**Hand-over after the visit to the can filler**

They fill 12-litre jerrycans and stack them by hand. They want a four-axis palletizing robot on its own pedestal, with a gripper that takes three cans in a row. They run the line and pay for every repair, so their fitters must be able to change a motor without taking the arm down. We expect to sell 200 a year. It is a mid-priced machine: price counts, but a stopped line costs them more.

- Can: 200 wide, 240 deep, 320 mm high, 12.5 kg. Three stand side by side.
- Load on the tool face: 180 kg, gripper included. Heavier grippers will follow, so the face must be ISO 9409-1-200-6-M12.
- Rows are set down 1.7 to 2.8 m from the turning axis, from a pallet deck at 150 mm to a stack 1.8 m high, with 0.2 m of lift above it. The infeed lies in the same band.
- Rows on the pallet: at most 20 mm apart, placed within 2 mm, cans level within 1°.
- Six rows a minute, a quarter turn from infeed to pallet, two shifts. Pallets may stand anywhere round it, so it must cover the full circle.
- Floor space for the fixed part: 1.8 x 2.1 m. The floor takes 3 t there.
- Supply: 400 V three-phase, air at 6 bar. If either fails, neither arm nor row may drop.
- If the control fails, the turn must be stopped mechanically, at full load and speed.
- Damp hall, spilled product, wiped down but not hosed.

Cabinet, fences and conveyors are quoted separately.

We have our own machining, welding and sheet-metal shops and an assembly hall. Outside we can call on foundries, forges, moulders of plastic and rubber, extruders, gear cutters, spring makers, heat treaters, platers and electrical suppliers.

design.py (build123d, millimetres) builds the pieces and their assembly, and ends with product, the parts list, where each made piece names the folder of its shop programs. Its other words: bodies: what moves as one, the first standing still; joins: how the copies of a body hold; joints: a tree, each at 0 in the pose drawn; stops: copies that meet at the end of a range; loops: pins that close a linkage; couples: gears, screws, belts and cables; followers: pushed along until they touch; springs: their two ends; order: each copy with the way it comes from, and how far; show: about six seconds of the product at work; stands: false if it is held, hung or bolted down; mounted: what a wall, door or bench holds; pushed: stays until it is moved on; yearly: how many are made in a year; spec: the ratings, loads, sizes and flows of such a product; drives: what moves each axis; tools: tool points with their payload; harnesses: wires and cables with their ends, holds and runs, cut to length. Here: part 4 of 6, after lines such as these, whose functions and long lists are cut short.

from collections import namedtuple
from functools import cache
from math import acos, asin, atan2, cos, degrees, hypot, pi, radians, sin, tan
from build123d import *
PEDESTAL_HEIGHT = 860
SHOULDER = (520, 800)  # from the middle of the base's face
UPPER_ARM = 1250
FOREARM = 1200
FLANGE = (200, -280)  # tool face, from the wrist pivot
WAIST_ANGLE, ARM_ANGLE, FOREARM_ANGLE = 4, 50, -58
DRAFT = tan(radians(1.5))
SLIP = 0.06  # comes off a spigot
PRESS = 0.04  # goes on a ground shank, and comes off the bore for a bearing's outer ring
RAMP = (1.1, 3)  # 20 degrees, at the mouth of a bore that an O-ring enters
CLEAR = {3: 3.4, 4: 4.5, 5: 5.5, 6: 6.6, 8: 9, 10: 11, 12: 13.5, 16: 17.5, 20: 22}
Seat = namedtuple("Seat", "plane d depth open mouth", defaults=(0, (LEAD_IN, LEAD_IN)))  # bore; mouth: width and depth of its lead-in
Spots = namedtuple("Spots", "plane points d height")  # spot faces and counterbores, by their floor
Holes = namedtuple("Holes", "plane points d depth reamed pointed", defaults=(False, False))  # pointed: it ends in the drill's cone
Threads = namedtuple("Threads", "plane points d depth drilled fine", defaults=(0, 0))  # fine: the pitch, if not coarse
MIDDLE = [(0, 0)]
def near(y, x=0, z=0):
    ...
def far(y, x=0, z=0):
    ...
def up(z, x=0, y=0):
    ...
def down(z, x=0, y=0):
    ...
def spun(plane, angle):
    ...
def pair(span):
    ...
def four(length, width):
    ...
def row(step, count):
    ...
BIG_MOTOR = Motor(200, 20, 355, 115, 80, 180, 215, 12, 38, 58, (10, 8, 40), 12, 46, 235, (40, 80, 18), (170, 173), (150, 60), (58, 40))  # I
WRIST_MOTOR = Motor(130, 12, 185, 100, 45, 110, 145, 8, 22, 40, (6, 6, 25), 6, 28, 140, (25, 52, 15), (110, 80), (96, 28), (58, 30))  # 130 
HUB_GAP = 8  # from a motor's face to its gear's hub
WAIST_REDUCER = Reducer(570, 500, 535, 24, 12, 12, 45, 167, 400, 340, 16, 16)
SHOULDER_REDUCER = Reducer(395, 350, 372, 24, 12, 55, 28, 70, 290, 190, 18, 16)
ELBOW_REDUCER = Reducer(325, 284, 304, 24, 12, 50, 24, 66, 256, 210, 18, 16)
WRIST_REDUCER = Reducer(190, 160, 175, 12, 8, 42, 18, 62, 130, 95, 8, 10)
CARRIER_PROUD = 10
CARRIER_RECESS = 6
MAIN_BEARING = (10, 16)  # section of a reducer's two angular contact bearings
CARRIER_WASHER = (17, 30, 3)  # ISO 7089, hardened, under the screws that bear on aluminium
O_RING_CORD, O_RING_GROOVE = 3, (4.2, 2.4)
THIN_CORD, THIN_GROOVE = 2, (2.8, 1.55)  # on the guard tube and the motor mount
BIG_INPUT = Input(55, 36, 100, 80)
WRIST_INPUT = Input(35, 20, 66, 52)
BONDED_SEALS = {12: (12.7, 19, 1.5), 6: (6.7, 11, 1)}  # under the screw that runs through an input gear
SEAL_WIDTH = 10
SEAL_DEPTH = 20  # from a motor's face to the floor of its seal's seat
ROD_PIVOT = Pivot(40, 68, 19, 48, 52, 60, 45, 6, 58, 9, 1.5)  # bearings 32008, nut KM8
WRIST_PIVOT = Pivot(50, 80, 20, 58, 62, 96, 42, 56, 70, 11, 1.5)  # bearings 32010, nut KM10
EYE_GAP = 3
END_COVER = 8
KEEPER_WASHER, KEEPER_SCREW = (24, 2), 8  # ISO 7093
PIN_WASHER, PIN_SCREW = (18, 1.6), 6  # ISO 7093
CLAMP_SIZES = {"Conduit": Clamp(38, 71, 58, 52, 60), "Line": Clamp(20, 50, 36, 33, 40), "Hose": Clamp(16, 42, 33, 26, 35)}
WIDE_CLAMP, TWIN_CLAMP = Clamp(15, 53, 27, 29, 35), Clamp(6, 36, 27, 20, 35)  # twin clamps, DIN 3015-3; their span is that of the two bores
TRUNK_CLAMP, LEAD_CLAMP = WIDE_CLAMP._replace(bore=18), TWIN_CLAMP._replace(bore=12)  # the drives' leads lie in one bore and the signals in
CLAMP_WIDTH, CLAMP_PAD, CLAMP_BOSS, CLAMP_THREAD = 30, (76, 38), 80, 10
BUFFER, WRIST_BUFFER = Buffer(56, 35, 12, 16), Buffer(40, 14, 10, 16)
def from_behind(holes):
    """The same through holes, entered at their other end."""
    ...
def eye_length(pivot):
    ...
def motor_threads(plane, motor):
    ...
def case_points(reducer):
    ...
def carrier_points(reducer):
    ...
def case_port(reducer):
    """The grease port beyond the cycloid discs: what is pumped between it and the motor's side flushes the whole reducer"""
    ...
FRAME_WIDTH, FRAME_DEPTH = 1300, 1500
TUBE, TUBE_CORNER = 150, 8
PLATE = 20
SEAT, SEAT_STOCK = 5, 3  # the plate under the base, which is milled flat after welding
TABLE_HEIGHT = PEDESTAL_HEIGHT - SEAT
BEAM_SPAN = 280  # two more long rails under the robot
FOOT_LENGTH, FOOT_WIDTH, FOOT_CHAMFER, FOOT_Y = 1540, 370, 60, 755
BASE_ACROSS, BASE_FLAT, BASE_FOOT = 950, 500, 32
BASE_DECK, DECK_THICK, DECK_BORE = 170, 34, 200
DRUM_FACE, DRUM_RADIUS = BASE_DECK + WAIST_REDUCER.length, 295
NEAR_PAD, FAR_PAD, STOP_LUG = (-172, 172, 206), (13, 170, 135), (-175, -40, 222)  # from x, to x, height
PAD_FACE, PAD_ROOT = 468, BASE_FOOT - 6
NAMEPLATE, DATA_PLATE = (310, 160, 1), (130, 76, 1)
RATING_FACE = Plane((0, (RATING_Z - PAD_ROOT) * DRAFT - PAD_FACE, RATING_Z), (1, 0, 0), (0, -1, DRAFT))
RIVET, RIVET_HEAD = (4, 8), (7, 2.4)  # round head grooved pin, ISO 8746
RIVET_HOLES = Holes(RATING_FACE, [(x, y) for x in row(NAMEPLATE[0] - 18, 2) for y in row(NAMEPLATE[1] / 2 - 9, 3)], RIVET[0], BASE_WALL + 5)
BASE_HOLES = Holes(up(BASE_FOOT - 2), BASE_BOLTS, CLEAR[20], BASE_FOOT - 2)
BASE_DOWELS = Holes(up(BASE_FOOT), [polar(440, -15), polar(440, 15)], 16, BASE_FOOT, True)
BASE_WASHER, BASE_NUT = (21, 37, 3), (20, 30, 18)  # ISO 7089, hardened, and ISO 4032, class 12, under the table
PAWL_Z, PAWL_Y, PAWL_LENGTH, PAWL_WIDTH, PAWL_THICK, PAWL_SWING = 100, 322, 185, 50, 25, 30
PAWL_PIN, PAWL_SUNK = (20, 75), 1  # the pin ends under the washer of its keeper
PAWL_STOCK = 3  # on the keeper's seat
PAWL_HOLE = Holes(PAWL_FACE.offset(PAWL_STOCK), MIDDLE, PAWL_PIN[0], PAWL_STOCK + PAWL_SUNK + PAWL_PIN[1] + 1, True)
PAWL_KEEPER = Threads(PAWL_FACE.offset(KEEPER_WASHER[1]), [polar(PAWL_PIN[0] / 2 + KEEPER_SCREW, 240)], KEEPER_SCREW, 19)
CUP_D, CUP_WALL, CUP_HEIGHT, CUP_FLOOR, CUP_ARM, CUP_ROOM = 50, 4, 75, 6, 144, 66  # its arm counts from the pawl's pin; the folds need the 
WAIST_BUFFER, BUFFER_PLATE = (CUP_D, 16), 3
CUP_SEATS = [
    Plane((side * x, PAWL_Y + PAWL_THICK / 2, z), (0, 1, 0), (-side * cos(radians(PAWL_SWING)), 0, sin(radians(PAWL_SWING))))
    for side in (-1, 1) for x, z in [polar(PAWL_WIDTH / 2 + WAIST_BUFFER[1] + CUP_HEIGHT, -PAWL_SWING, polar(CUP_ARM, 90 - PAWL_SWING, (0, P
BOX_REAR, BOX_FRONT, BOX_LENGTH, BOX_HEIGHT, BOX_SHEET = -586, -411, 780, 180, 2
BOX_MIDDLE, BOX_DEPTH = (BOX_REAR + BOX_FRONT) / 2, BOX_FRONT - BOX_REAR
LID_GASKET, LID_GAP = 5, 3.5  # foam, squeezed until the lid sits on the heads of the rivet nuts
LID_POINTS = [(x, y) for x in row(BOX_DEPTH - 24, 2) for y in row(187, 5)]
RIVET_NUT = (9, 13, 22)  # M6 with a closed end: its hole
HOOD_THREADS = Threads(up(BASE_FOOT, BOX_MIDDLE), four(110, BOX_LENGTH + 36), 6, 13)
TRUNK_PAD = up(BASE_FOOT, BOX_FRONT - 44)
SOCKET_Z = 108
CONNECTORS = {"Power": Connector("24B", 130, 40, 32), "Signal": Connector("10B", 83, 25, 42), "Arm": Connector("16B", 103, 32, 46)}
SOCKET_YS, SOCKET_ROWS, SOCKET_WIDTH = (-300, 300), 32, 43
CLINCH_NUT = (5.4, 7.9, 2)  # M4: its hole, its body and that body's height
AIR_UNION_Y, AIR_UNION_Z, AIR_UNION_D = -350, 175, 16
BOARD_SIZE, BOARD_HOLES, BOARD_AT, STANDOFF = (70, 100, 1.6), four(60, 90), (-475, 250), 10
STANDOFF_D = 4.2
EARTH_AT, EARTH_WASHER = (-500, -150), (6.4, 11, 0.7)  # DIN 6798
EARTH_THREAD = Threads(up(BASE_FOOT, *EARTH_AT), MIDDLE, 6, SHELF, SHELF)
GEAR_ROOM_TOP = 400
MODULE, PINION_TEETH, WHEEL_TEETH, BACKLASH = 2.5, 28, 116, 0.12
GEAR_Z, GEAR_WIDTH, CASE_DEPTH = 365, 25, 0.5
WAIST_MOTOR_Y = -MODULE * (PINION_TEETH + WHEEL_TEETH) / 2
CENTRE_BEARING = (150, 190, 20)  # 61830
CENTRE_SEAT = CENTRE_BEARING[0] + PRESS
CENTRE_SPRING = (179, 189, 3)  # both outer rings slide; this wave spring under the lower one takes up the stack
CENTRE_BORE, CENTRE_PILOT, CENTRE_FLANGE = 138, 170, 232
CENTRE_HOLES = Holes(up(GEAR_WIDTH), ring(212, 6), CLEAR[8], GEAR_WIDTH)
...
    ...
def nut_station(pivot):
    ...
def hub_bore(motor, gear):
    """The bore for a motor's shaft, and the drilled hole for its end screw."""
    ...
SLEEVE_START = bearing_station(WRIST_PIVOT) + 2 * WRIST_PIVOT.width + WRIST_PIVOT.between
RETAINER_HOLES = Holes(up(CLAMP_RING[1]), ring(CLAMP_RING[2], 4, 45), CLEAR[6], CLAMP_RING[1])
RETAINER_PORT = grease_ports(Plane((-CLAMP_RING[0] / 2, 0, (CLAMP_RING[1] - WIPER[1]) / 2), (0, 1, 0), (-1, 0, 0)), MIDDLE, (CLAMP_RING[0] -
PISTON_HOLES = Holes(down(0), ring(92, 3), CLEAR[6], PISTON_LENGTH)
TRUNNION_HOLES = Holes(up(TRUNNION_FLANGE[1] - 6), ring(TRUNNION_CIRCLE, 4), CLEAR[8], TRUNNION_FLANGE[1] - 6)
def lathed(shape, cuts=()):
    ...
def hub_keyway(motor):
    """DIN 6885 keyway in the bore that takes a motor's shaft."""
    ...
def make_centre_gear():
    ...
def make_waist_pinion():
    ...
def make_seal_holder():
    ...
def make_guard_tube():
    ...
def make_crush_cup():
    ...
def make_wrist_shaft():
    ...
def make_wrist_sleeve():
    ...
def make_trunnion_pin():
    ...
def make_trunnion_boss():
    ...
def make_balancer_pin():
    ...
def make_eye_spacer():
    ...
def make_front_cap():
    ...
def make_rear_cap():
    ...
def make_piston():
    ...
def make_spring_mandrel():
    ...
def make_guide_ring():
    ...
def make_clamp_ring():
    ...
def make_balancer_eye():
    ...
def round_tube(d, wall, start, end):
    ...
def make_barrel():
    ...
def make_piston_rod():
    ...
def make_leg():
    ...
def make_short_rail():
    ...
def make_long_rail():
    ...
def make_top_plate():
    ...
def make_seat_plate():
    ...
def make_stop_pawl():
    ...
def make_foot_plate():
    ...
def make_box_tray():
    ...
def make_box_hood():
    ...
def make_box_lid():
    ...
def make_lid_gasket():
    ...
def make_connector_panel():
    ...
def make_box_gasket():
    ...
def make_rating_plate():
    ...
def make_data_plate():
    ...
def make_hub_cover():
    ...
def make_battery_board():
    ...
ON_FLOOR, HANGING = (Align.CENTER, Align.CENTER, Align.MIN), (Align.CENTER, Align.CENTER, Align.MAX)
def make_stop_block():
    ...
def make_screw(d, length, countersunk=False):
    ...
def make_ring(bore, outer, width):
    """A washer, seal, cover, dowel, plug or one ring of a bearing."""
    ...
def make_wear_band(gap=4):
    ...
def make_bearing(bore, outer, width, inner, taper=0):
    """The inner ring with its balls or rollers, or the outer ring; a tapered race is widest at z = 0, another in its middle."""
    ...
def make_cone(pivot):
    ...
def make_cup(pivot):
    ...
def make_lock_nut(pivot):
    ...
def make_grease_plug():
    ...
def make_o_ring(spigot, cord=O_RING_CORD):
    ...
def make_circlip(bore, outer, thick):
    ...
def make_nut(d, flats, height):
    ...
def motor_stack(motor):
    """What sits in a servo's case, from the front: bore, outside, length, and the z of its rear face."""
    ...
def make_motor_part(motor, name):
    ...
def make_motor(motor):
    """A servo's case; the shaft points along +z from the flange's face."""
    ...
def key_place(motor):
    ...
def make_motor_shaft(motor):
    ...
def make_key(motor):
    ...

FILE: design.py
def make_input_gear(motor, gear):
    with BuildPart() as part:
        spin(Round(stepped(HUB_GAP, (gear.hub, motor.shaft_length + 12), (gear.tip, gear.length)), hub_bore(motor, gear)))
        hub_keyway(motor)
    return part.part


O_RING_AT = -6  # on a reducer's pilot, from its flange


def case_holes(reducer):
    return Holes(up(reducer.thick), case_points(reducer), CLEAR[reducer.screw], reducer.thick)


def make_reducer_case(reducer):
    """The pin ring of a cycloidal reducer; its flange sits on z = 0, and the carrier looks along +z."""
    with BuildPart() as case:
        end = reducer.length - CARRIER_PROUD
        spin(Round(stepped(-reducer.rear, (reducer.pilot - SLIP, 0), (reducer.flange, reducer.thick), (reducer.pilot - 2, end)), stepped(-reducer.rear, (reducer.carrier + 0.2, end), bore=True)))
        groove(reducer.pilot, O_RING_AT, O_RING_GROOVE)
        machine([case_holes(reducer), case_port(reducer)])
    return case.part


def carrier_threads(reducer):
    return Threads(up(reducer.length), carrier_points(reducer), reducer.out_screw, 2 * reducer.out_screw)


def make_main_bearing(reducer):
    return make_ring(reducer.carrier - 2 * MAIN_BEARING[0], reducer.carrier + 0.2, MAIN_BEARING[1])


def main_bearings(reducer):
    return [Pos(0, 0, z) for z in (4 - reducer.rear, reducer.length - CARRIER_PROUD - MAIN_BEARING[1] - 4)]


def raceways(reducer):
    with BuildSketch([Plane(at).offset(-SLIP) for at in main_bearings(reducer)]) as races:
        Circle(reducer.carrier / 2 + 1)
        Circle(reducer.carrier / 2 - MAIN_BEARING[0] - SLIP, mode=Mode.SUBTRACT)
    extrude(races.sketch, MAIN_BEARING[1] + 2 * SLIP, mode=Mode.SUBTRACT)


def make_reducer_carrier(reducer, gear, motor, motor_face):
    """motor_face: how far the motor's face lies behind the reducer's flange."""
    with BuildPart() as carrier:
        spin(Round(stepped(-reducer.rear, (reducer.carrier - SLIP, reducer.length))))
        add(rod(Plane.XY, gear.hub + 2, -reducer.rear, gear.length + motor.end_screw + 4 - motor_face), mode=Mode.SUBTRACT)
        raceways(reducer)
        machine([carrier_threads(reducer)])
    return carrier.part


GUARD_THREADS = Threads(up(WAIST_REDUCER.length + CARRIER_PROUD), GUARD_HOLES.points, 6, 15)
SLEEVE_THREADS = Threads(up(0), CENTRE_HOLES.points, 8, 12, 12)


def make_waist_carrier():
    reducer, floor = WAIST_REDUCER, DRUM_FACE - GEAR_Z + SLEEVE_LENGTH + CENTRE_SPRING[2]
    end = reducer.length + CARRIER_PROUD
    with BuildPart() as carrier:
        spin(Round(
            stepped(-reducer.rear, (reducer.carrier - SLIP, reducer.length), (DECK_BORE - SLIP, end)),
            stepped(-reducer.rear, (CENTRE_BEARING[1], floor), (CENTRE_BEARING[1] - 12, floor + 4), (CENTRE_BORE, end - 15), (GUARD_D, end), bore=True)))
        raceways(reducer)
        machine([Seat(up(end), GUARD_D, 2 * RAMP[1], mouth=RAMP), carrier_threads(reducer), GUARD_THREADS])
    return carrier.part


def make_waist_sleeve():
    shoulder = CENTRE_BEARING[2] - SLEEVE_LENGTH
    return lathed(Round(
        stepped(-SLEEVE_LENGTH, (CENTRE_SEAT, shoulder), (CENTRE_BEARING[0] + 12, shoulder + 5), (CENTRE_BEARING[1] - 3, -12), (CENTRE_FLANGE, 0), (CENTRE_PILOT - SLIP, 5)),
        stepped(-SLEEVE_LENGTH, (CENTRE_BORE, 5), bore=True)), [SLEEVE_THREADS])


def make_spring(spring, fitted):
    with BuildPart() as coil:
        round_tube(spring.outer, spring.wire, 0, fitted)
    return coil.part


def make_outer_spring():
    return make_spring(OUTER_SPRING, SPRING_FITTED)


def make_inner_spring():
    return make_spring(INNER_SPRING, SPRING_FITTED - 2 * SPRING_STEP[1])


def make_buffer(size=BUFFER):
    with BuildPart() as buffer:
        Cylinder(size.d / 2, size.height, align=ON_FLOOR)
        fillet(buffer.edges().sort_by(Axis.Z)[-1], size.d / 7)
        Cylinder(size.stud / 2, size.stud_length, align=HANGING)
    return buffer.part


def make_waist_buffer():
    """Its screw bears on the steel plate, down a well."""
    d, height = WAIST_BUFFER
    with BuildPart() as buffer:
        Cylinder(d / 2, height, align=ON_FLOOR)
        fillet(buffer.edges().sort_by(Axis.Z)[-1], 4)
        machine([Spots(up(BUFFER_PLATE), MIDDLE, 13, height), Holes(up(BUFFER_PLATE), MIDDLE, CLEAR[6], BUFFER_PLATE)])
    return buffer.part


SWITCH_AXIS = Plane((0, 0, SWITCH[2] / 2), (0, 1, 0), (-1, 0, 0))  # from the roller to the socket
SWITCH_SOCKET, PLUNGER_LENGTH = SWITCH_AXIS.offset(ROLLER_REACH + SWITCH[0] + 10), ROLLER_REACH + 10

def make_limit_switch():
    with BuildPart() as switch:
        with Locations((-ROLLER_REACH - SWITCH[0] / 2, 0)):
            Box(*SWITCH, align=ON_FLOOR)
        fillet(switch.edges().filter_by(Axis.Z), 3)
        add(rod(SWITCH_SOCKET, 12, -11, 0))
        add([rod(SWITCH_AXIS, PLUNGER_D + 0.1, 0, PLUNGER_LENGTH), rod(SWITCH_AXIS, PLUNGER_D + 2.1, PLUNGER_LENGTH - 3, PLUNGER_LENGTH + SWITCH_TRAVEL)], mode=Mode.SUBTRACT)
        machine([Holes(up(SWITCH[2]), SWITCH_HOLES, CLEAR[4], SWITCH[2])])
    return switch.part


def make_switch_plunger():
    with BuildPart() as plunger:  # one solid with its roller
        add([rod(SWITCH_AXIS, PLUNGER_D, 0, PLUNGER_LENGTH), rod(SWITCH_AXIS, PLUNGER_D + 2, PLUNGER_LENGTH - 3, PLUNGER_LENGTH)])
        with Locations(SWITCH_AXIS.origin):
            Cylinder(ROLLER[0] / 2, ROLLER[1])
    return plunger.part


def clamp_holes(size):
    return Holes(up(size.screw - CLAMP_THREAD), pair(size.span), CLEAR[6], size.height)


def make_cable_clamp(size):
    holes = clamp_holes(size)
    with BuildPart() as clamp:  # its two halves as one solid
        Box(size.length, CLAMP_WIDTH, size.height, align=ON_FLOOR)
        fillet(clamp.edges().filter_by(Axis.Z), 8)
        with Locations((0, 0, size.height / 2)):
            Cylinder(size.bore / 2, CLAMP_WIDTH, rotation=(90, 0, 0), mode=Mode.SUBTRACT)
        machine([Spots(holes.plane, holes.points, 11, size.height), holes])
    return clamp.part


def make_twin_clamp(size):
    with BuildPart() as clamp:  # its two halves as one solid
        Box(CLAMP_WIDTH, size.length, size.height, align=ON_FLOOR)
        fillet(clamp.edges().filter_by(Axis.Z), 6)
        with Locations([(0, y, size.height / 2) for y in row(size.span, 2)]):
            Cylinder(size.bore / 2, CLAMP_WIDTH, rotation=(0, 90, 0), mode=Mode.SUBTRACT)
        Hole(CLEAR[6] / 2)
    return clamp.part


SOCKET_FLANGE, SOCKET_NOSE, SOCKET_BACK, SOCKET_PINS = 4, 29, 10, 12
PLUG_HOOD, PLUG_GLAND = 76, 28
LEVER_INSET, LEVER_PIVOT, LEVER_CATCH, LEVER_STUD, LEVER_SHEET = 22, 16, 38, 6, 1.5


def socket_holes(connector):
    return Holes(up(SOCKET_FLANGE), four(connector.span, SOCKET_ROWS), CLEAR[4], SOCKET_FLANGE)


def lever_studs(connector, z):
    return [rod(far(0, x, z), LEVER_STUD, -SOCKET_WIDTH / 2 - 2, SOCKET_WIDTH / 2 + 2) for x in row(connector.span - 2 * LEVER_INSET, 2)]


def make_lever():
    """It clips on the housing's studs, and hooks over the hood's."""
    handle, half = (36, 46), SOCKET_WIDTH / 2
    with BuildPart() as lever:
        add([prism([(0, LEVER_PIVOT, 7), (*handle, 5), (0, LEVER_CATCH, 8)], side * half, side * (half + LEVER_SHEET)) for side in (-1, 1)])
        add(rod(far(0, *handle), 3, -half, half))
        add([prism([(x, z, LEVER_STUD / 2) for x in (-10, 0)], -2 * half, 2 * half) for z in (LEVER_PIVOT, LEVER_CATCH)], mode=Mode.SUBTRACT)
    return lever.part


def make_socket(connector):
    """A bulkhead housing with its insert; the wall's outside is z = 0."""
    with BuildPart() as socket:
        for length, height in ((connector.span + 10, SOCKET_FLANGE), (connector.span - 10, SOCKET_NOSE)):
            with BuildSketch():
                RectangleRounded(length, SOCKET_WIDTH, 5)
            extrude(amount=height)
        with Locations((0, 0, -SOCKET_BACK)):
            Box(connector.span - 20, 33, SOCKET_BACK + SOCKET_NOSE + SOCKET_PINS, align=ON_FLOOR)
        add(lever_studs(connector, LEVER_PIVOT))
        machine([socket_holes(connector)])
    return socket.part


def make_closed_socket(connector):
    """A feed-through housing: its back is a closed shell, which the leads enter by a gland."""
    width, depth = PANEL_SHELL
    with BuildPart() as socket:
        add(make_socket(connector))
        with BuildSketch():
            RectangleRounded(connector.span + 10, PANEL_FLANGE, 5)
        extrude(amount=SOCKET_FLANGE)
        with BuildSketch():
            RectangleRounded(connector.span - 20, width, 3)
        extrude(amount=-depth)
        add(rod(down(-depth), connector.gland, 0, PLUG_GLAND))
        with BuildSketch(down(-depth - 6)):
            RegularPolygon(connector.gland / 2 + 3, 6, major_radius=False)
        extrude(amount=14)
        machine([socket_holes(connector)])
    return socket.part


def make_plug(connector):
    """A hood with a cable gland on its top."""
    with BuildPart() as plug:
        with BuildSketch():
            RectangleRounded(connector.span - 10, SOCKET_WIDTH, 5)
        extrude(amount=PLUG_HOOD)
        fillet(plug.edges().group_by(Axis.Z)[-1], 4)
        add(rod(up(PLUG_HOOD), connector.gland, -4, PLUG_GLAND))
        with BuildSketch(up(PLUG_HOOD + 6)):
            RegularPolygon(connector.gland / 2 + 3, 6, major_radius=False)
        extrude(amount=14)
        add(lever_studs(connector, LEVER_CATCH - SOCKET_NOSE))
        Box(connector.span - 19.8, 33.2, SOCKET_PINS + 1, align=ON_FLOOR, mode=Mode.SUBTRACT)
    return plug.part


def make_clinch_nut():
    hole, body, height = CLINCH_NUT
    with BuildPart() as nut:
        Cylinder(body / 2, height, align=ON_FLOOR)
        Cylinder(hole / 2, 0.9, align=HANGING)
        Hole(2)
    return nut.part


def make_rivet_nut():
    hole, head, length = RIVET_NUT
    with BuildPart() as nut:  # drawn without the bulge that setting leaves behind the sheet
        Cylinder(head / 2, LID_GAP, align=ON_FLOOR)
        Cylinder(hole / 2, length, align=HANGING)
        machine([RIVET_THREAD])
    return nut.part


def make_round_head(d, length, head, height, key=0):
    """A grooved pin, or with a key an ISO 7380 screw."""
    with BuildPart() as part:
        Cylinder(head / 2, height, align=ON_FLOOR)
        fillet(part.edges().sort_by(Axis.Z)[-1], height - 0.5)
        Cylinder(d / 2, length, align=HANGING)
        if key:
            with BuildSketch(up(height)):
                RegularPolygon(key / 2, 6, major_radius=False)
            extrude(amount=-key / 2, mode=Mode.SUBTRACT)
    return part.part


RIVET_THREAD = Threads(up(LID_GAP), MIDDLE, 6, 20, 20)
LID_SCREW = (6, 20, 10.5, 3.3, 4)
UNION_LENGTH = 22


def make_air_union():
    with BuildPart() as union:
        with BuildSketch():
            RegularPolygon(11, 6, major_radius=False)
        extrude(amount=8)
        Cylinder(AIR_UNION_D / 2, 2 * UNION_LENGTH)
        Hole(3)
    return union.part


def make_union_nut():
    return make_nut(AIR_UNION_D, 24, 8)


RAIL_SCREWS = Holes(down(-9), [(0, y) for y in RAIL_HOLES], 6, 9)
CARRIAGE_THREADS = Threads(down(-CARRIAGE[2]), four(*CARRIAGE_HOLES), 5, 8, 9)


def rail_section(play):
    """The rail hangs from z = 0 and runs along y."""
    with BuildSketch(Plane.XZ) as section:
        Rectangle(RAIL[0] + 2 * play, RAIL[2] + play, align=(Align.CENTER, Align.MAX))
        with Locations([(x, -10) for x in row(RAIL[0], 2)]):
            Circle(3 - play, mode=Mode.SUBTRACT)
    return section.sketch


def make_guide_rail():
    with BuildPart() as rail:
        extrude(rail_section(0), RAIL[1] / 2, both=True)
        machine([Spots(RAIL_SCREWS.plane, RAIL_SCREWS.points, 9.5, 9), RAIL_SCREWS])
    return rail.part


def make_carriage():
    with BuildPart() as carriage:
        with Locations((0, 0, -CARRIAGE[2])):
            Box(*CARRIAGE[:2], CARRIAGE[2] - 4.6, align=ON_FLOOR)
        extrude(rail_section(0.04), CARRIAGE[1], both=True, mode=Mode.SUBTRACT)
        machine([CARRIAGE_THREADS])
    return carriage.part


CYLINDER_THREADS = Threads(up(0), four(CYLINDER.screws, CYLINDER.screws), 8, 18)
CYLINDER_CAP = (CYLINDER.length - CYLINDER.piston) / 2
FITTING = (15, 20)


def cylinder_ports(stroke):
    return [Plane((-CYLINDER.square / 2 - FITTING[1], 0, z), (0, 0, 1), (-1, 0, 0)) for z in (-CYLINDER_CAP / 2, CYLINDER_CAP / 2 - CYLINDER.length - stroke)]


def make_cylinder(stroke):
    """Front face on z = 0, with the rod toward +z."""
    length = CYLINDER.length + stroke
    with BuildPart() as cylinder:
        with BuildSketch():
            RectangleRounded(CYLINDER.square - 5, CYLINDER.square - 5, 14)
        extrude(amount=-length)
        with BuildSketch(Plane.XY, Plane.XY.offset(CYLINDER_CAP - length)):
            RectangleRounded(CYLINDER.square, CYLINDER.square, 6)
        extrude(amount=-CYLINDER_CAP)
        Cylinder(CYLINDER.spigot / 2, 20, align=ON_FLOOR)
        add([rod(port, FITTING[0], -FITTING[1] - 1, 0) for port in cylinder_ports(stroke)])
        add([rod(Plane.XY, CYLINDER.bore, CYLINDER_CAP - length, -CYLINDER_CAP), rod(Plane.XY, CYLINDER.rod + 0.2, -CYLINDER_CAP, 20)], mode=Mode.SUBTRACT)
        machine([CYLINDER_THREADS])
    return cylinder.part


def make_cylinder_rod(travel, reach):
    """travel: what is left of the stroke; reach: from the cylinder's face to the anchor block."""
    front = -CYLINDER_CAP - travel
    return lathed(Round(stepped(front - CYLINDER.piston, (CYLINDER.bore - 0.2, front), (CYLINDER.rod, reach), (ROD_THREAD[0], reach + ROD_THREAD[1]))))


VALVE_HOLES = Holes(up(6), VALVE_SCREWS, CLEAR[5], 6)
VALVE_PORTS = {name: up(VALVES[2] + FITTING[1], x, y) for name, (x, y) in dict(air=(-24, -45), signal=(-24, -10), fork_shut=(24, -50), fork_open=(24, -20), clamp_shut=(24, 50), clamp_open=(-24, 50)).items()}


def make_valve_block():
    with BuildPart() as block:
        Box(VALVES[0], VALVES[1] + 32, VALVE_HOLES.depth, align=ON_FLOOR)
        Box(*VALVES, align=ON_FLOOR)
        with Locations([(0, y, VALVES[2]) for y in (10, 30)]):
            Box(VALVES[0], 2, 60, mode=Mode.SUBTRACT)
        add([rod(port, FITTING[0], -FITTING[1] - 1, 0) for port in VALVE_PORTS.values()])
        machine([VALVE_HOLES])
    return block.part


CAN_NECK = (0, -70, CAN[2] - 34)


def make_jerrycan():
    with BuildPart() as can:
        Box(CAN[0] - 2, *CAN[1:], align=ON_FLOOR)
        fillet(can.edges(), 26)
        with Locations((0, -CAN[1] / 2, CAN_NECK[2])):
            Box(100, 190, 40, align=ON_FLOOR, mode=Mode.SUBTRACT)
        with Locations([(x, 35, CAN_NECK[2]) for x in row(70, 2)]):
            Box(40, 110, 40, align=ON_FLOOR, mode=Mode.SUBTRACT)
        with Locations(CAN_NECK):
            Cylinder(CAN_CAP[0] / 2 - 4.5, CAN_CAP[1] - 2, align=ON_FLOOR)
    return can.part


def make_can_cap():
    return lathed(Round(stepped(2, CAN_CAP), stepped(2, (CAN_CAP[0] - 9, CAN_CAP[1] - 2), (0, CAN_CAP[1]), bore=True)))


# ================================================================ where the pieces lie
def along(distance):
    return Pos(0, 0, distance)


def flipped(distance):
    return Pos(0, 0, distance) * Rot(180, 0, 0)


def heads(frame, cut, lift=0):
    return [frame * at for at in places(cut, lift)]


FLOOR = Rot(0, 0, -WAIST_ANGLE)
TURRET = along(PEDESTAL_HEIGHT)
BASE = FLOOR * TURRET
ARM = TURRET * Pos(SHOULDER[0], 0, SHOULDER[1]) * Rot(0, -ARM_ANGLE, 0)
ELBOW = Pos((ARM * Pos(UPPER_ARM, 0, 0)).position)
FORE = ELBOW * Rot(0, -FOREARM_ANGLE, 0)
WRIST = Pos((FORE * Pos(FOREARM, 0, 0)).position)
TOOL = WRIST * Pos(FLANGE[0], 0, FLANGE[1])
BARREL = TURRET * Pos(TRUNNION[0], BALANCER_Y, TRUNNION[1]) * Rot(0, 90 - BALANCER_TILT, 0)
WHEEL = TURRET * along(GEAR_Z) * Rot(0, 0, 180 / WHEEL_TEETH)
MOUNT = TURRET * MOUNT_PLANE.location
GUARD = BASE * along(BASE_DECK - CARRIER_PROUD)

WAIST_MOTOR = TURRET * down(MOUNT_TOP, 0, WAIST_MOTOR_Y).location
SHOULDER_MOTOR = TURRET * spun(far(SHOULDER_MOTOR_Y, *SHOULDER), 90).location
ELBOW_MOTOR = FORE * spun(far(ELBOW_MOTOR_Y), 90).location
FLANGE_MOTOR = WRIST * down(WRIST_TOP, FLANGE[0]).location
BIG_MOTORS = [WAIST_MOTOR, SHOULDER_MOTOR, ELBOW_MOTOR]
WAIST_CASE, WAIST_CARRIER = TURRET * flipped(DRUM_FACE), BASE * flipped(DRUM_FACE)
SHOULDER_CASE, SHOULDER_CARRIER = TURRET * far(SHOULDER_CASE_Y, *SHOULDER).location, ARM * far(SHOULDER_CASE_Y).location
ELBOW_CASE, ELBOW_CARRIER = FORE * far(ELBOW_CASE_Y).location, ARM * far(ELBOW_CASE_Y, UPPER_ARM).location
FLANGE_CASE = WRIST * down(WRIST_FACE, FLANGE[0]).location
CENTRE_BEARINGS = [TURRET * along(z) for z in (GEAR_ROOM_TOP, GEAR_Z - SLEEVE_LENGTH)]


def pin_frame(frame, face):
    return frame * face.location * flipped(0)


def bearings(pin, pivot):
    """A pin's two bearings, back to back."""
    return [pin * along(bearing_station(pivot)), pin * flipped(bearing_station(pivot) + 2 * pivot.width + pivot.between)]


def cover_station(pivot):
    return pivot.lug + EYE_GAP + eye_length(pivot) - END_COVER


LUGS = [(TURRET, BRACKET_KEEPER), (ELBOW, PLATE_KEEPERS[0]), (ELBOW, PLATE_KEEPERS[1]), (WRIST, WRIST_KEEPER)]
ROD_PINS = [pin_frame(frame, keeper.plane) for frame, keeper in LUGS]
PIN_WASHERS = [at for frame, keeper in LUGS for at in heads(frame, keeper)]
KEEPERS = [(ARM, CRANK_KEEPER), (BASE, PAWL_KEEPER)]
CRANK_FRAME = pin_frame(ARM, CRANK_KEEPER.plane)
CLAMP_RING_AT = BARREL * along(BARREL_FRONT + CAP_RIM)
LIMIT_SWITCH = FORE * SWITCH_PAD.location
WRIST_PIN = pin_frame(WRIST, far(EAR_OUTSIDE))
STUB = pin_frame(ARM, near(HEAD_FACE + CARRIER_RECESS, UPPER_ARM))
EYE_MIDDLE = along(ROD_PIVOT.lug + EYE_GAP + eye_length(ROD_PIVOT) / 2)
EYES = [Pos((pin * EYE_MIDDLE).position) * Rot(0, -angle, 0) for pin, angle in zip(ROD_PINS, (ARM_ANGLE, ARM_ANGLE + 180, FOREARM_ANGLE, FOREARM_ANGLE + 180))]
CRANK_BEARING = ARM * far(BALANCER_Y - CRANK_PIN.width / 2, *CRANK).location
TRUNNIONS = [TURRET * plane.location for plane in TRUNNION_PLANES]
BOSSES = [BARREL * near(0).location, BARREL * far(0).location]
STOPS = [ARM * plane.location for plane in STOP_PADS]
BUFFERS = [TURRET * plane.location for plane in SHOULDER_BUFFERS] + [STOPS[1] * cut.plane.location for cut in STOP_CUTS[2:4]]
PLUGS = [at for frame, cut in ((TURRET, TURRET_PLUGS[0]), (TURRET, TURRET_PLUGS[1]), (FORE, FOREARM_PLUGS), (WRIST, WRIST_PLUGS), (MOUNT, MOUNT_VENT), (CLAMP_RING_AT, RETAINER_PORT)) for at in heads(frame, cut, -1)]
REDUCERS = {"Waist": (WAIST_CASE, WAIST_REDUCER), "Shoulder": (SHOULDER_CASE, SHOULDER_REDUCER), "Elbow": (ELBOW_CASE, ELBOW_REDUCER), "Wrist": (FLANGE_CASE, WRIST_REDUCER)}
DRAIN_PLUGS = [at for frame, reducer in REDUCERS.values() for at in heads(frame, case_port(reducer), -1)]
PAWL = BASE * near(PAWL_Y + PAWL_THICK, 0, PAWL_Z).location * Rot(0, 0, PAWL_SWING)
CUPS = [BASE * seat.location for seat in CUP_SEATS]
UNDER_TABLE = heads(BASE, from_behind(BASE_HOLES), SEAT + PLATE)
PINION_SUPPORT = WAIST_MOTOR * along(PINION_SHOULDER - PINION_BEARING[2])
CLAMPS = {
    "Conduit": [frame * plane.location for frame, planes in ((TURRET, TURRET_CLAMPS), (ARM, ARM_CLAMPS), (ELBOW, [PLATE_CLAMP]), (FORE, FOREARM_CLAMPS[:1])) for plane in planes],
    "Line": [FORE * FOREARM_CLAMPS[1].location],
    "Hose": [TOOL * HOSE_PAD.location],
}
TOOL_CLAMPS = [frame * spun(plane, 90).location for frame, plane in ((FORE, FOREARM_CLAMPS[2]), (WRIST, WRIST_CLAMP))]
TRUNK_CLAMPS = [BASE * TRUNK_PAD.offset(BOX_SHEET).location, TURRET * spun(WAIST_PAD, 90).location]
LEAD = TURRET * spun(LEAD_PAD, 90).location
BOX_TOP = BASE * Pos(BOX_MIDDLE, 0, BASE_FOOT + BOX_HEIGHT)
RIVET_NUTS = [BOX_TOP * Pos(x, y) for x, y in LID_POINTS]
EARTHS = heads(BASE, EARTH_THREAD, BOX_SHEET) + heads(TURRET, TURRET_EARTH) + heads(FORE, FOREARM_EARTH) + heads(WRIST, WRIST_EARTH) + heads(BASE, HOOD_THREADS, BOX_SHEET) + heads(TURRET, PANEL_THREADS, PANEL_SHEET)
EARTHS += [nut * along(LID_GAP + BOX_SHEET) for nut in RIVET_NUTS]
ON_WASHERS = [at * along(EARTH_WASHER[2]) for at in EARTHS]
WASHERS = {"Shoulder": heads(SHOULDER_CARRIER, carrier_threads(SHOULDER_REDUCER), CARRIER_WALL), "Elbow": heads(ELBOW_CARRIER, carrier_threads(ELBOW_REDUCER), CARRIER_WALL)}


def on_box(y, z=SOCKET_Z):
    return BASE * Plane((BOX_REAR, y, z), (0, 1, 0), (-1, 0, 0)).location


def on_turret_panel(height):
    return TURRET * Plane((PANEL_X, PANEL_FOOT.origin.Y, PANEL_FOOT.origin.Z + height), (0, 1, 0), (-1, 0, 0)).location


SOCKETS = dict(zip(CONNECTORS, [*map(on_box, SOCKET_YS), on_turret_panel(PANEL_SOCKET)]))
UNIONS = [on_box(AIR_UNION_Y, AIR_UNION_Z), on_turret_panel(PANEL_UNION)]
WALLS = (BOX_SHEET, BOX_SHEET, PANEL_SHEET)
LEVERS = [socket * Rot(0, 0, turn) * Pos(CONNECTORS[name].span / 2 - LEVER_INSET, 0) for name, socket in SOCKETS.items() for turn in (0, 180)]
CLINCH_NUTS = [at * flipped(0) for name, wall in zip(SOCKETS, WALLS) for at in heads(SOCKETS[name], socket_holes(CONNECTORS[name]), -SOCKET_FLANGE - wall)]
BOARD = BASE * Pos(*BOARD_AT, BASE_FOOT + STANDOFF)
RATING = BASE * RATING_FACE.location
DATA_Z = (BASE_FOOT + FAR_PAD[2]) / 2
DATA_PLATES = [
    BASE * Plane((sum(FAR_PAD[:2]) / 2, PAD_FACE - (DATA_Z - BASE_FOOT + 6) * DRAFT, DATA_Z), (1, 0, 0), (0, 1, DRAFT)).location,
    BASE * far(BOX_LENGTH / 2, BOX_MIDDLE, BASE_FOOT + BOX_HEIGHT / 2).location]

LEG_X, LEG_Y = row(FRAME_WIDTH - TUBE, 2), row(FRAME_DEPTH - TUBE, 2)
RAIL_Z = [PLATE + TUBE / 2, TABLE_HEIGHT - PLATE - TUBE / 2]

JAWS = [TOOL * near(y, 0, CYLINDER_Z).location for y in (-JAW_Y, JAW_Y + JAW_SHEET)]
FORK = TOOL * near(FORK_Y, 0, CYLINDER_Z).location
RIB_X = row(JAW_WIDTH - 20, 2)
RAILS = [TOOL * Pos(x, RAIL_MIDDLE, -FRAME_THICK) for x in row(RAIL_SPAN, 2)]
CARRIAGES = [TOOL * Pos(x, y, -FRAME_THICK) for y in (SLIDE_Y, FORK_Y - CARRIAGE_AT) for x in row(RAIL_SPAN, 2)]
CLAMP_CYLINDER, FORK_CYLINDER = JAWS[1], FORK * flipped(FORK_SHEET)
CLAMP_TRAVEL = CLAMP_STROKE - 10  # the rest is for thin cans, and for the give of cans and plates
CLAMP_REACH, FORK_REACH = 2 * JAW_Y + JAW_SHEET - ANCHOR_BLOCK[2], FORK_SHEET - FORK_Y - JAW_Y
ANCHOR = TOOL * far(-JAW_Y, 0, CYLINDER_Z).location
VALVE_BLOCK, TWIN = TOOL * Pos(*VALVES_AT), TOOL * TWIN_PAD.location
CANS = [TOOL * Pos(x, 0, TINE_TOP) for x in row(CAN[0], 3)]

# Socket cap screws: thread, length, and where their heads bear.
# All are class 12.9. They, the balancer's eye, the buffers and the cylinders' rods are set with threadlocker, which no join lists
SCREWS = {
    "Base bolt": (20, 80, heads(BASE, BASE_HOLES)),
    "Waist carrier screw": (16, 60, heads(WAIST_CARRIER, carrier_threads(WAIST_REDUCER), DECK_THICK)),
    "Waist case screw": (12, 65, heads(WAIST_CASE, case_holes(WAIST_REDUCER))),
    "Guard screw": (6, 20, heads(GUARD, GUARD_HOLES)),
    "Gear screw": (8, 35, heads(WHEEL, CENTRE_HOLES)),
    "Mount screw": (10, 30, [MOUNT * Pos(x, y, MOUNT_FLANGE[1] - 2) for x, y in MOUNT_POINTS]),
    "Motor screw": (12, 40, [at for motor in BIG_MOTORS for at in heads(motor, motor_threads(down(0), BIG_MOTOR), BIG_MOTOR.flange)]),
    "Pinion screw": (12, 170, [WAIST_MOTOR * along(PINION.length + BONDED_SEALS[12][2])]),
    "Input screw": (12, 65, [motor * along(BIG_INPUT.length + BONDED_SEALS[12][2]) for motor in BIG_MOTORS[1:]]),
    "Shoulder case screw": (12, 50, heads(SHOULDER_CASE, case_holes(SHOULDER_REDUCER))),
    "Shoulder carrier screw": (16, 55, [at * along(CARRIER_WASHER[2]) for at in WASHERS["Shoulder"]]),
    "Elbow case screw": (12, 45, heads(ELBOW_CASE, case_holes(ELBOW_REDUCER))),
    "Elbow carrier screw": (16, 55, [at * along(CARRIER_WASHER[2]) for at in WASHERS["Elbow"]]),
    "Wrist case screw": (8, 35, heads(FLANGE_CASE, case_holes(WRIST_REDUCER))),
    "Wrist carrier screw": (10, 35, heads(FLANGE_CASE, carrier_threads(WRIST_REDUCER), TOOL_WEB - TOOL_RECESS[1])),
    "Wrist motor screw": (8, 25, heads(FLANGE_MOTOR, motor_threads(down(0), WRIST_MOTOR), WRIST_MOTOR.flange)),
    "Wrist input screw": (6, 35, [FLANGE_MOTOR * along(WRIST_INPUT.length + BONDED_SEALS[6][2])]),
    "Bracket screw": (12, 50, heads(TURRET, BRACKET_HOLES)),
    "Trunnion screw": (8, 20, [at for pin in TRUNNIONS for at in heads(pin, TRUNNION_HOLES)]),
    "Ring screw": (6, 35, heads(CLAMP_RING_AT, RETAINER_HOLES)),
    "Mandrel screw": (6, 60, heads(BARREL * along(PISTON_AT), PISTON_HOLES)),
    "Cup screw": (6, 90, [cup * along(CUP_HEIGHT + BUFFER_PLATE) for cup in CUPS]),
    "Switch screw": (4, 25, heads(FORE, SWITCH_THREADS, SWITCH[2])),

    "Pin screw": (PIN_SCREW, 16, [at * along(PIN_WASHER[1]) for at in PIN_WASHERS]),
    "Keeper screw": (KEEPER_SCREW, 16, [heads(frame, keeper)[0] for frame, keeper in KEEPERS]),
    "Shaft screw": (6, 20, heads(WRIST_PIN, SHAFT_HOLES)),
    "Cover screw": (6, 12, heads(ARM, COVER_THREADS, HUB_COVER[1])),
    "Stop screw": (12, 70, [at for stop in STOPS for at in heads(stop, STOP_CUTS[1])]),
    **{f"{kind} clamp screw": (6, size.screw, [at for clamp in CLAMPS[kind] for at in heads(clamp, clamp_holes(size))]) for kind, size in CLAMP_SIZES.items()},
    "Spare clamp screw": (6, WIDE_CLAMP.screw, heads(TURRET, SPARE_THREADS, WIDE_CLAMP.height)),
    "Tool clamp screw": (6, WIDE_CLAMP.screw, [clamp * along(WIDE_CLAMP.height) for clamp in TOOL_CLAMPS]),
    "Twin clamp screw": (6, TWIN_CLAMP.screw, [TWIN * along(TWIN_CLAMP.height)]),
    "Trunk clamp screw": (6, TRUNK_CLAMP.screw, [clamp * along(TRUNK_CLAMP.height) for clamp in TRUNK_CLAMPS]),
    "Lead clamp screw": (6, LEAD_CLAMP.screw, [LEAD * along(LEAD_CLAMP.height)]),
    "Earth screw": (6, 12, ON_WASHERS[:4]),
    "Hood screw": (6, 12, ON_WASHERS[4:8]),
    "Socket screw": (4, 12, [at for name, socket in SOCKETS.items() for at in heads(socket, socket_holes(CONNECTORS[name]))]),
    "Panel screw": (6, 12, ON_WASHERS[8:10]),
    "Blanking screw": (10, 16, heads(TURRET, DOG_THREADS)),
    "Board screw": (3, 6, [BOARD * Pos(x, y, BOARD_SIZE[2]) for x, y in BOARD_HOLES]),
    "Tool screw": (12, 35, heads(TOOL, FLANGE_CUTS[0], FRAME_THICK)),
    "Anchor screw": (8, 30, heads(ANCHOR, ANCHOR_CUTS[0], JAW_SHEET)),
    "Rail screw": (5, 20, [at for rail in RAILS for at in heads(rail, RAIL_SCREWS)]),
    "Jaw screw": (5, 14, [at for carriage in CARRIAGES[:2] for at in heads(carriage, CARRIAGE_THREADS, JAW_SHEET)]),
    "Fork screw": (5, 12, [at for carriage in CARRIAGES[2:] for at in heads(carriage, CARRIAGE_THREADS, FORK_SHEET)]),
    "Carrier screw": (8, 55, heads(TOOL, FRAME_CUTS[-1], CARRIER_BAR[2] + JAW_SHEET)),
    "Cylinder screw": (8, 20, heads(CLAMP_CYLINDER, CYLINDER_THREADS, JAW_SHEET) + heads(FORK_CYLINDER, CYLINDER_THREADS, FORK_SHEET)),
    "Valve screw": (5, 16, heads(VALVE_BLOCK, VALVE_HOLES)),
}


def copies(piece, frames):
    return [at * piece for at in frames]


def stacked(frames, motor, *names):
    return [frame * along(motor_stack(motor)[name][3]) for frame in frames for name in names]


def clamps(kind):
    return copies(make_cable_clamp(CLAMP_SIZES[kind]), CLAMPS[kind])


def screws(name):
    d, length, frames = SCREWS[name]
    return copies(make_screw(d, length), frames)


if __name__ == "__main__":
    assembly = Compound(children=[
        *copies(make_foot_plate(), [FLOOR * Rot(0, 0, turn) * Pos(0, -FOOT_Y) for turn in (0, 180)]),  # Foot plate
        *copies(make_leg(), [FLOOR * Pos(x, y, TABLE_HEIGHT / 2) * Rot(0, 90 if x > 0 else -90, 0) for y in LEG_Y for x in LEG_X]),  # Leg
        *copies(make_short_rail(), [FLOOR * Pos(0, y, z) * Rot(90 if y < 0 else -90, 0, 0) for z in RAIL_Z for y in LEG_Y]),  # Short rail
        *copies(make_long_rail(), [FLOOR * Pos(x, 0, z) * Rot(0, 0, 90) for z, xs in zip(RAIL_Z, (LEG_X, LEG_X + row(BEAM_SPAN, 2))) for x in xs]),  # Long rail
        BASE * along(-SEAT - PLATE) * make_top_plate(),  # Top plate-1
        BASE * make_seat_plate(),  # Seat plate-1
        BASE * make_base(),  # Base-1
        *copies(make_ring(0, 16, 50), heads(BASE, BASE_DOWELS, -BASE_FOOT - SEAT - PLATE)),  # Base dowel
        *copies(make_ring(*BASE_WASHER), UNDER_TABLE),  # Base washer
        *copies(make_nut(*BASE_NUT), [at * along(BASE_WASHER[2]) for at in UNDER_TABLE]),  # Base nut
        PAWL * make_stop_pawl(),  # Stop pawl-1
        BASE * places(PAWL_HOLE, -PAWL_STOCK - PAWL_SUNK - PAWL_PIN[1])[0] * make_ring(0, *PAWL_PIN),  # Pawl pin-1
        *copies(make_crush_cup(), CUPS),  # Crush cup
        *copies(make_waist_buffer(), [cup * along(CUP_HEIGHT) for cup in CUPS]),  # Waist buffer
        *copies(make_data_plate(), DATA_PLATES),  # Data plate
        RATING * make_rating_plate(),  # Rating plate-1
        *copies(make_round_head(*RIVET, *RIVET_HEAD), heads(BASE, RIVET_HOLES, NAMEPLATE[2])),  # Grooved pin
        BASE * Pos(BOX_MIDDLE, 0, BASE_FOOT) * Rot(0, 0, -90) * make_box_tray(),  # Box tray-1
        BOX_TOP * along(-BOX_SHEET) * make_box_hood(),  # Box hood-1
        *copies(make_rivet_nut(), RIVET_NUTS),  # Rivet nut
        BOX_TOP * along(LID_GAP - LID_GASKET) * make_lid_gasket(),  # Lid gasket-1
        BOX_TOP * along(LID_GAP) * make_box_lid(),  # Box lid-1
        *copies(make_round_head(*LID_SCREW), ON_WASHERS[10:]),  # Lid screw
        BASE * Pos(BOX_FRONT, 0, BASE_FOOT) * Plane.YZ.location * make_box_gasket(),  # Box gasket-1
        SOCKETS["Power"] * make_socket(CONNECTORS["Power"]),  # Power socket-1
        SOCKETS["Signal"] * make_socket(CONNECTORS["Signal"]),  # Signal socket-1
        SOCKETS["Arm"] * make_closed_socket(CONNECTORS["Arm"]),  # Arm socket-1
        SOCKETS["Power"] * along(SOCKET_NOSE) * make_plug(CONNECTORS["Power"]),  # Power plug-1
        SOCKETS["Signal"] * along(SOCKET_NOSE) * make_plug(CONNECTORS["Signal"]),  # Signal plug-1
        SOCKETS["Arm"] * along(SOCKET_NOSE) * make_plug(CONNECTORS["Arm"]),  # Arm plug-1
        *copies(make_lever(), LEVERS),  # Locking lever
        *copies(make_clinch_nut(), CLINCH_NUTS),  # Clinch nut
        TURRET * spun(PANEL_FOOT, 90).location * make_connector_panel(),  # Connector panel-1
        *copies(make_air_union(), UNIONS),  # Air union
        *copies(make_union_nut(), [union * flipped(-wall) for union, wall in zip(UNIONS, WALLS[1:])]),  # Union nut
        *copies(make_ring(*EARTH_WASHER), EARTHS),  # Earth lock washer
        BOARD * make_battery_board(),  # Battery board-1
        *copies(make_ring(3, STANDOFF_D, STANDOFF), [BOARD * Pos(x, y, -STANDOFF) for x, y in BOARD_HOLES]),  # Standoff
        WAIST_CASE * make_reducer_case(WAIST_REDUCER),  # Waist reducer case-1
        *copies(make_main_bearing(WAIST_REDUCER), [WAIST_CASE * at for at in main_bearings(WAIST_REDUCER)]),  # Waist main bearing
        WAIST_CARRIER * make_waist_carrier(),  # Waist reducer carrier-1
        WHEEL * make_waist_sleeve(),  # Waist reducer input-1
        WAIST_CASE * along(O_RING_AT) * make_o_ring(WAIST_REDUCER.pilot),  # Waist O-ring-1
        WHEEL * make_centre_gear(),  # Centre gear-1
        *copies(make_bearing(*CENTRE_BEARING, True), CENTRE_BEARINGS),  # Centre bearing inner
        *copies(make_bearing(*CENTRE_BEARING, False), CENTRE_BEARINGS),  # Centre bearing outer
        CENTRE_BEARINGS[1] * along(-CENTRE_SPRING[2]) * make_ring(*CENTRE_SPRING),  # Centre wave washer-1
        GUARD * make_guard_tube(),  # Guard tube-1
        GUARD * along(GUARD_GROOVE[1]) * make_o_ring(GUARD_D, THIN_CORD),  # Guard O-ring-1
        TURRET * along(GEAR_ROOM_TOP + CENTRE_BEARING[2] + 2) * make_ring(GUARD_D, GUARD_SEAL, SEAL_WIDTH),  # Guard seal-1
        TURRET * make_turret(),  # Turret-1
        MOUNT * make_motor_mount(),  # Motor mount-1
        MOUNT * along(MOUNT_GROOVE[1]) * make_o_ring(MOUNT_PILOT[0], THIN_CORD),  # Mount O-ring-1
        *copies(make_motor(BIG_MOTOR), BIG_MOTORS),  # Servo motor
        *copies(make_motor_shaft(BIG_MOTOR), BIG_MOTORS),  # Servo shaft
        *copies(make_motor_part(BIG_MOTOR, "stator"), stacked(BIG_MOTORS, BIG_MOTOR, "stator")),  # Servo stator
        *copies(make_motor_part(BIG_MOTOR, "brake"), stacked(BIG_MOTORS, BIG_MOTOR, "brake")),  # Servo brake
        *copies(make_motor_part(BIG_MOTOR, "encoder"), stacked(BIG_MOTORS, BIG_MOTOR, "encoder")),  # Servo encoder
        *copies(make_bearing(*BIG_MOTOR.bearing, True), stacked(BIG_MOTORS, BIG_MOTOR, "front", "rear")),  # Servo bearing inner
        *copies(make_bearing(*BIG_MOTOR.bearing, False), stacked(BIG_MOTORS, BIG_MOTOR, "front", "rear")),  # Servo bearing outer
        *copies(make_key(BIG_MOTOR), [motor * key_place(BIG_MOTOR).location for motor in BIG_MOTORS]),  # Motor key
        WAIST_MOTOR * make_waist_pinion(),  # Waist pinion-1
        PINION_SUPPORT * make_bearing(*PINION_BEARING, True),  # Pinion bearing inner-1
        PINION_SUPPORT * make_bearing(*PINION_BEARING, False),  # Pinion bearing outer-1
        PINION_SUPPORT * along(-PINION_CLIP[2]) * make_circlip(*PINION_CLIP),  # Pinion circlip-1
        WAIST_MOTOR * make_seal_holder(),  # Seal holder-1
        WAIST_MOTOR * along(HOLDER_GROOVE[1]) * make_o_ring(SEAL_HOLDER, THIN_CORD),  # Holder O-ring-1
        *copies(make_ring(*BONDED_SEALS[12]), [motor * along(gear.length) for motor, gear in zip(BIG_MOTORS, (PINION, BIG_INPUT, BIG_INPUT))]),  # Bonded washer
        WAIST_MOTOR * along(SEAL_DEPTH - SEAL_WIDTH) * make_ring(PINION.hub, PINION.seal, SEAL_WIDTH),  # Pinion seal-1
        SHOULDER_CASE * make_reducer_case(SHOULDER_REDUCER),  # Shoulder reducer case-1
        *copies(make_main_bearing(SHOULDER_REDUCER), [SHOULDER_CASE * at for at in main_bearings(SHOULDER_REDUCER)]),  # Shoulder main bearing
        SHOULDER_CARRIER * make_reducer_carrier(SHOULDER_REDUCER, BIG_INPUT, BIG_MOTOR, SHOULDER_CASE_Y - SHOULDER_MOTOR_Y),  # Shoulder reducer carrier-1
        SHOULDER_MOTOR * make_input_gear(BIG_MOTOR, BIG_INPUT),  # Shoulder reducer input-1
        SHOULDER_CASE * along(O_RING_AT) * make_o_ring(SHOULDER_REDUCER.pilot),  # Shoulder O-ring-1
        *copies(make_ring(BIG_INPUT.hub, BIG_INPUT.seal, SEAL_WIDTH), [motor * along(SEAL_DEPTH - SEAL_WIDTH) for motor in BIG_MOTORS[1:]]),  # Input seal
        ARM * make_upper_arm(),  # Upper arm-1
        *copies(make_ring(*CARRIER_WASHER), WASHERS["Shoulder"]),  # Shoulder washer
        *copies(make_ring(*CARRIER_WASHER), WASHERS["Elbow"]),  # Elbow washer
        ARM * far(HUB_FACE).location * make_hub_cover(),  # Hub cover-1
        *copies(make_stop_block(), STOPS),  # Stop block
        *copies(make_ring(0, STOP_DOWELS.d, STOP_DOWEL[0]), [at for stop in STOPS for at in heads(stop, STOP_DOWELS, STOP_DOWEL[1] - STOP_DOWEL[0])]),  # Stop dowel
        *copies(make_buffer(), BUFFERS),  # Buffer
        *copies(make_buffer(WRIST_BUFFER), [FORE * plane.location for plane in TIP_BUFFERS]),  # Wrist buffer
        *copies(make_grease_plug(), PLUGS),  # Grease plug
        *copies(make_grease_plug(), DRAIN_PLUGS),  # Drain plug
        BARREL * make_barrel(),  # Barrel-1
        *copies(make_trunnion_boss(), BOSSES),  # Trunnion boss
        *copies(make_ring(TRUNNION_JOURNAL, *TRUNNION_BUSH), [boss * along(BOSS_FACE - TRUNNION_BUSH[1]) for boss in BOSSES]),  # Trunnion bush
        *copies(make_trunnion_pin(), TRUNNIONS),  # Trunnion pin
        BARREL * along(BARREL_FRONT) * make_front_cap(),  # Front cap-1
        BARREL * flipped(BARREL_FRONT + CAP_RIM) * make_guide_ring(),  # Guide ring-1
        CLAMP_RING_AT * make_clamp_ring(),  # Clamp ring-1
        CLAMP_RING_AT * along(CLAMP_RING[1] - WIPER[1]) * make_ring(PISTON_ROD, *WIPER),  # Rod wiper-1
        BARREL * along(BARREL_REAR) * make_rear_cap(),  # Rear cap-1
        *copies(make_screw(6, 20, True), [BARREL * along(BARREL_REAR) * plane.offset(-0.05).location for plane in CAP_SCREWS]),  # Cap screw
        BARREL * along(BARREL_REAR - CAP_RIM) * make_ring(3, VENT_D + PRESS, 12),  # Vent plug-1
        BARREL * along(PISTON_AT) * make_piston(),  # Piston-1
        BARREL * along(PISTON_AT + (PISTON_THICK - WEAR_BAND[2]) / 2) * make_wear_band(),  # Wear band-1
        BARREL * along(ROD_AT) * make_piston_rod(),  # Piston rod-1
        BARREL * flipped(PISTON_AT + NUT_WELL[1]) * make_nut(PISTON_STUD[0], *PISTON_NUT),  # Piston nut-1
        BARREL * along(PISTON_AT + PISTON_LENGTH) * make_spring_mandrel(),  # Spring mandrel-1
        BARREL * along(PISTON_AT + PISTON_THICK) * make_outer_spring(),  # Outer spring-1
        BARREL * along(PISTON_AT + PISTON_THICK + SPRING_STEP[1]) * make_inner_spring(),  # Inner spring-1
        BARREL * along(BALANCER_REACH) * make_balancer_eye(),  # Balancer eye-1
        CRANK_BEARING * make_bearing(*CRANK_PIN[:3], True),  # Eye bearing inner-1
        CRANK_BEARING * along((CRANK_PIN.width - EYE_RING) / 2) * make_bearing(*CRANK_PIN[:2], EYE_RING, False),  # Eye bearing outer-1
        CRANK_BEARING * along((CRANK_PIN.width + EYE_RING) / 2) * make_circlip(*EYE_CLIP),  # Eye circlip-1
        ARM * far(SPACER_SEAT, *CRANK).location * make_eye_spacer(),  # Eye spacer-1
        CRANK_FRAME * make_balancer_pin(),  # Balancer pin-1
        ELBOW_CASE * make_reducer_case(ELBOW_REDUCER),  # Elbow reducer case-1
        *copies(make_main_bearing(ELBOW_REDUCER), [ELBOW_CASE * at for at in main_bearings(ELBOW_REDUCER)]),  # Elbow main bearing
        ELBOW_CARRIER * make_reducer_carrier(ELBOW_REDUCER, BIG_INPUT, BIG_MOTOR, ELBOW_CASE_Y - ELBOW_MOTOR_Y),  # Elbow reducer carrier-1
        ELBOW_MOTOR * make_input_gear(BIG_MOTOR, BIG_INPUT),  # Elbow reducer input-1
        ELBOW_CASE * along(O_RING_AT) * make_o_ring(ELBOW_REDUCER.pilot),  # Elbow O-ring-1
        FORE * make_forearm(),  # Forearm-1
        LIMIT_SWITCH * make_limit_switch(),  # Limit switch-1
        LIMIT_SWITCH * make_switch_plunger(),  # Switch plunger-1
        WRIST * make_wrist(),  # Wrist-1
        WRIST_PIN * make_wrist_shaft(),  # Wrist shaft-1
        *copies(make_cone(WRIST_PIVOT), bearings(WRIST_PIN, WRIST_PIVOT)),  # Wrist bearing cone
        *copies(make_cup(WRIST_PIVOT), bearings(WRIST_PIN, WRIST_PIVOT)),  # Wrist bearing cup
        *copies(make_ring(WRIST_PIVOT.track, WRIST_PIVOT.outer, SEAL_WIDTH), [WRIST * near(TIP_HALF).location, WRIST * far(-TIP_HALF).location]),  # Wrist seal
        WRIST_PIN * along(SLEEVE_START) * make_wrist_sleeve(),  # Wrist sleeve-1
        WRIST_PIN * along(nut_station(WRIST_PIVOT)) * make_lock_nut(WRIST_PIVOT),  # Wrist nut-1
        WRIST * far(-EAR_OUTSIDE).location * make_ring(0, WRIST_PIVOT.outer, END_COVER),  # Wrist end cover-1
        FLANGE_CASE * make_reducer_case(WRIST_REDUCER),  # Wrist reducer case-1
        *copies(make_main_bearing(WRIST_REDUCER), [FLANGE_CASE * at for at in main_bearings(WRIST_REDUCER)]),  # Wrist main bearing

        FLANGE_CASE * make_reducer_carrier(WRIST_REDUCER, WRIST_INPUT, WRIST_MOTOR, WRIST_TOP - WRIST_FACE),  # Wrist reducer carrier-1
        FLANGE_MOTOR * make_input_gear(WRIST_MOTOR, WRIST_INPUT),  # Wrist reducer input-1
        FLANGE_MOTOR * along(WRIST_INPUT.length) * make_ring(*BONDED_SEALS[6]),  # Wrist bonded washer-1
        FLANGE_CASE * along(O_RING_AT) * make_o_ring(WRIST_REDUCER.pilot),  # Wrist O-ring-1
        FLANGE_MOTOR * make_motor(WRIST_MOTOR),  # Wrist motor-1
        FLANGE_MOTOR * make_motor_shaft(WRIST_MOTOR),  # Wrist motor shaft-1
        *copies(make_motor_part(WRIST_MOTOR, "stator"), stacked([FLANGE_MOTOR], WRIST_MOTOR, "stator")),  # Wrist motor stator
        *copies(make_motor_part(WRIST_MOTOR, "brake"), stacked([FLANGE_MOTOR], WRIST_MOTOR, "brake")),  # Wrist motor brake
        *copies(make_motor_part(WRIST_MOTOR, "encoder"), stacked([FLANGE_MOTOR], WRIST_MOTOR, "encoder")),  # Wrist motor encoder
        *copies(make_bearing(*WRIST_MOTOR.bearing, True), stacked([FLANGE_MOTOR], WRIST_MOTOR, "front", "rear")),  # Wrist motor bearing inner
        *copies(make_bearing(*WRIST_MOTOR.bearing, False), stacked([FLANGE_MOTOR], WRIST_MOTOR, "front", "rear")),  # Wrist motor bearing outer
        FLANGE_MOTOR * key_place(WRIST_MOTOR).location * make_key(WRIST_MOTOR),  # Wrist motor key-1
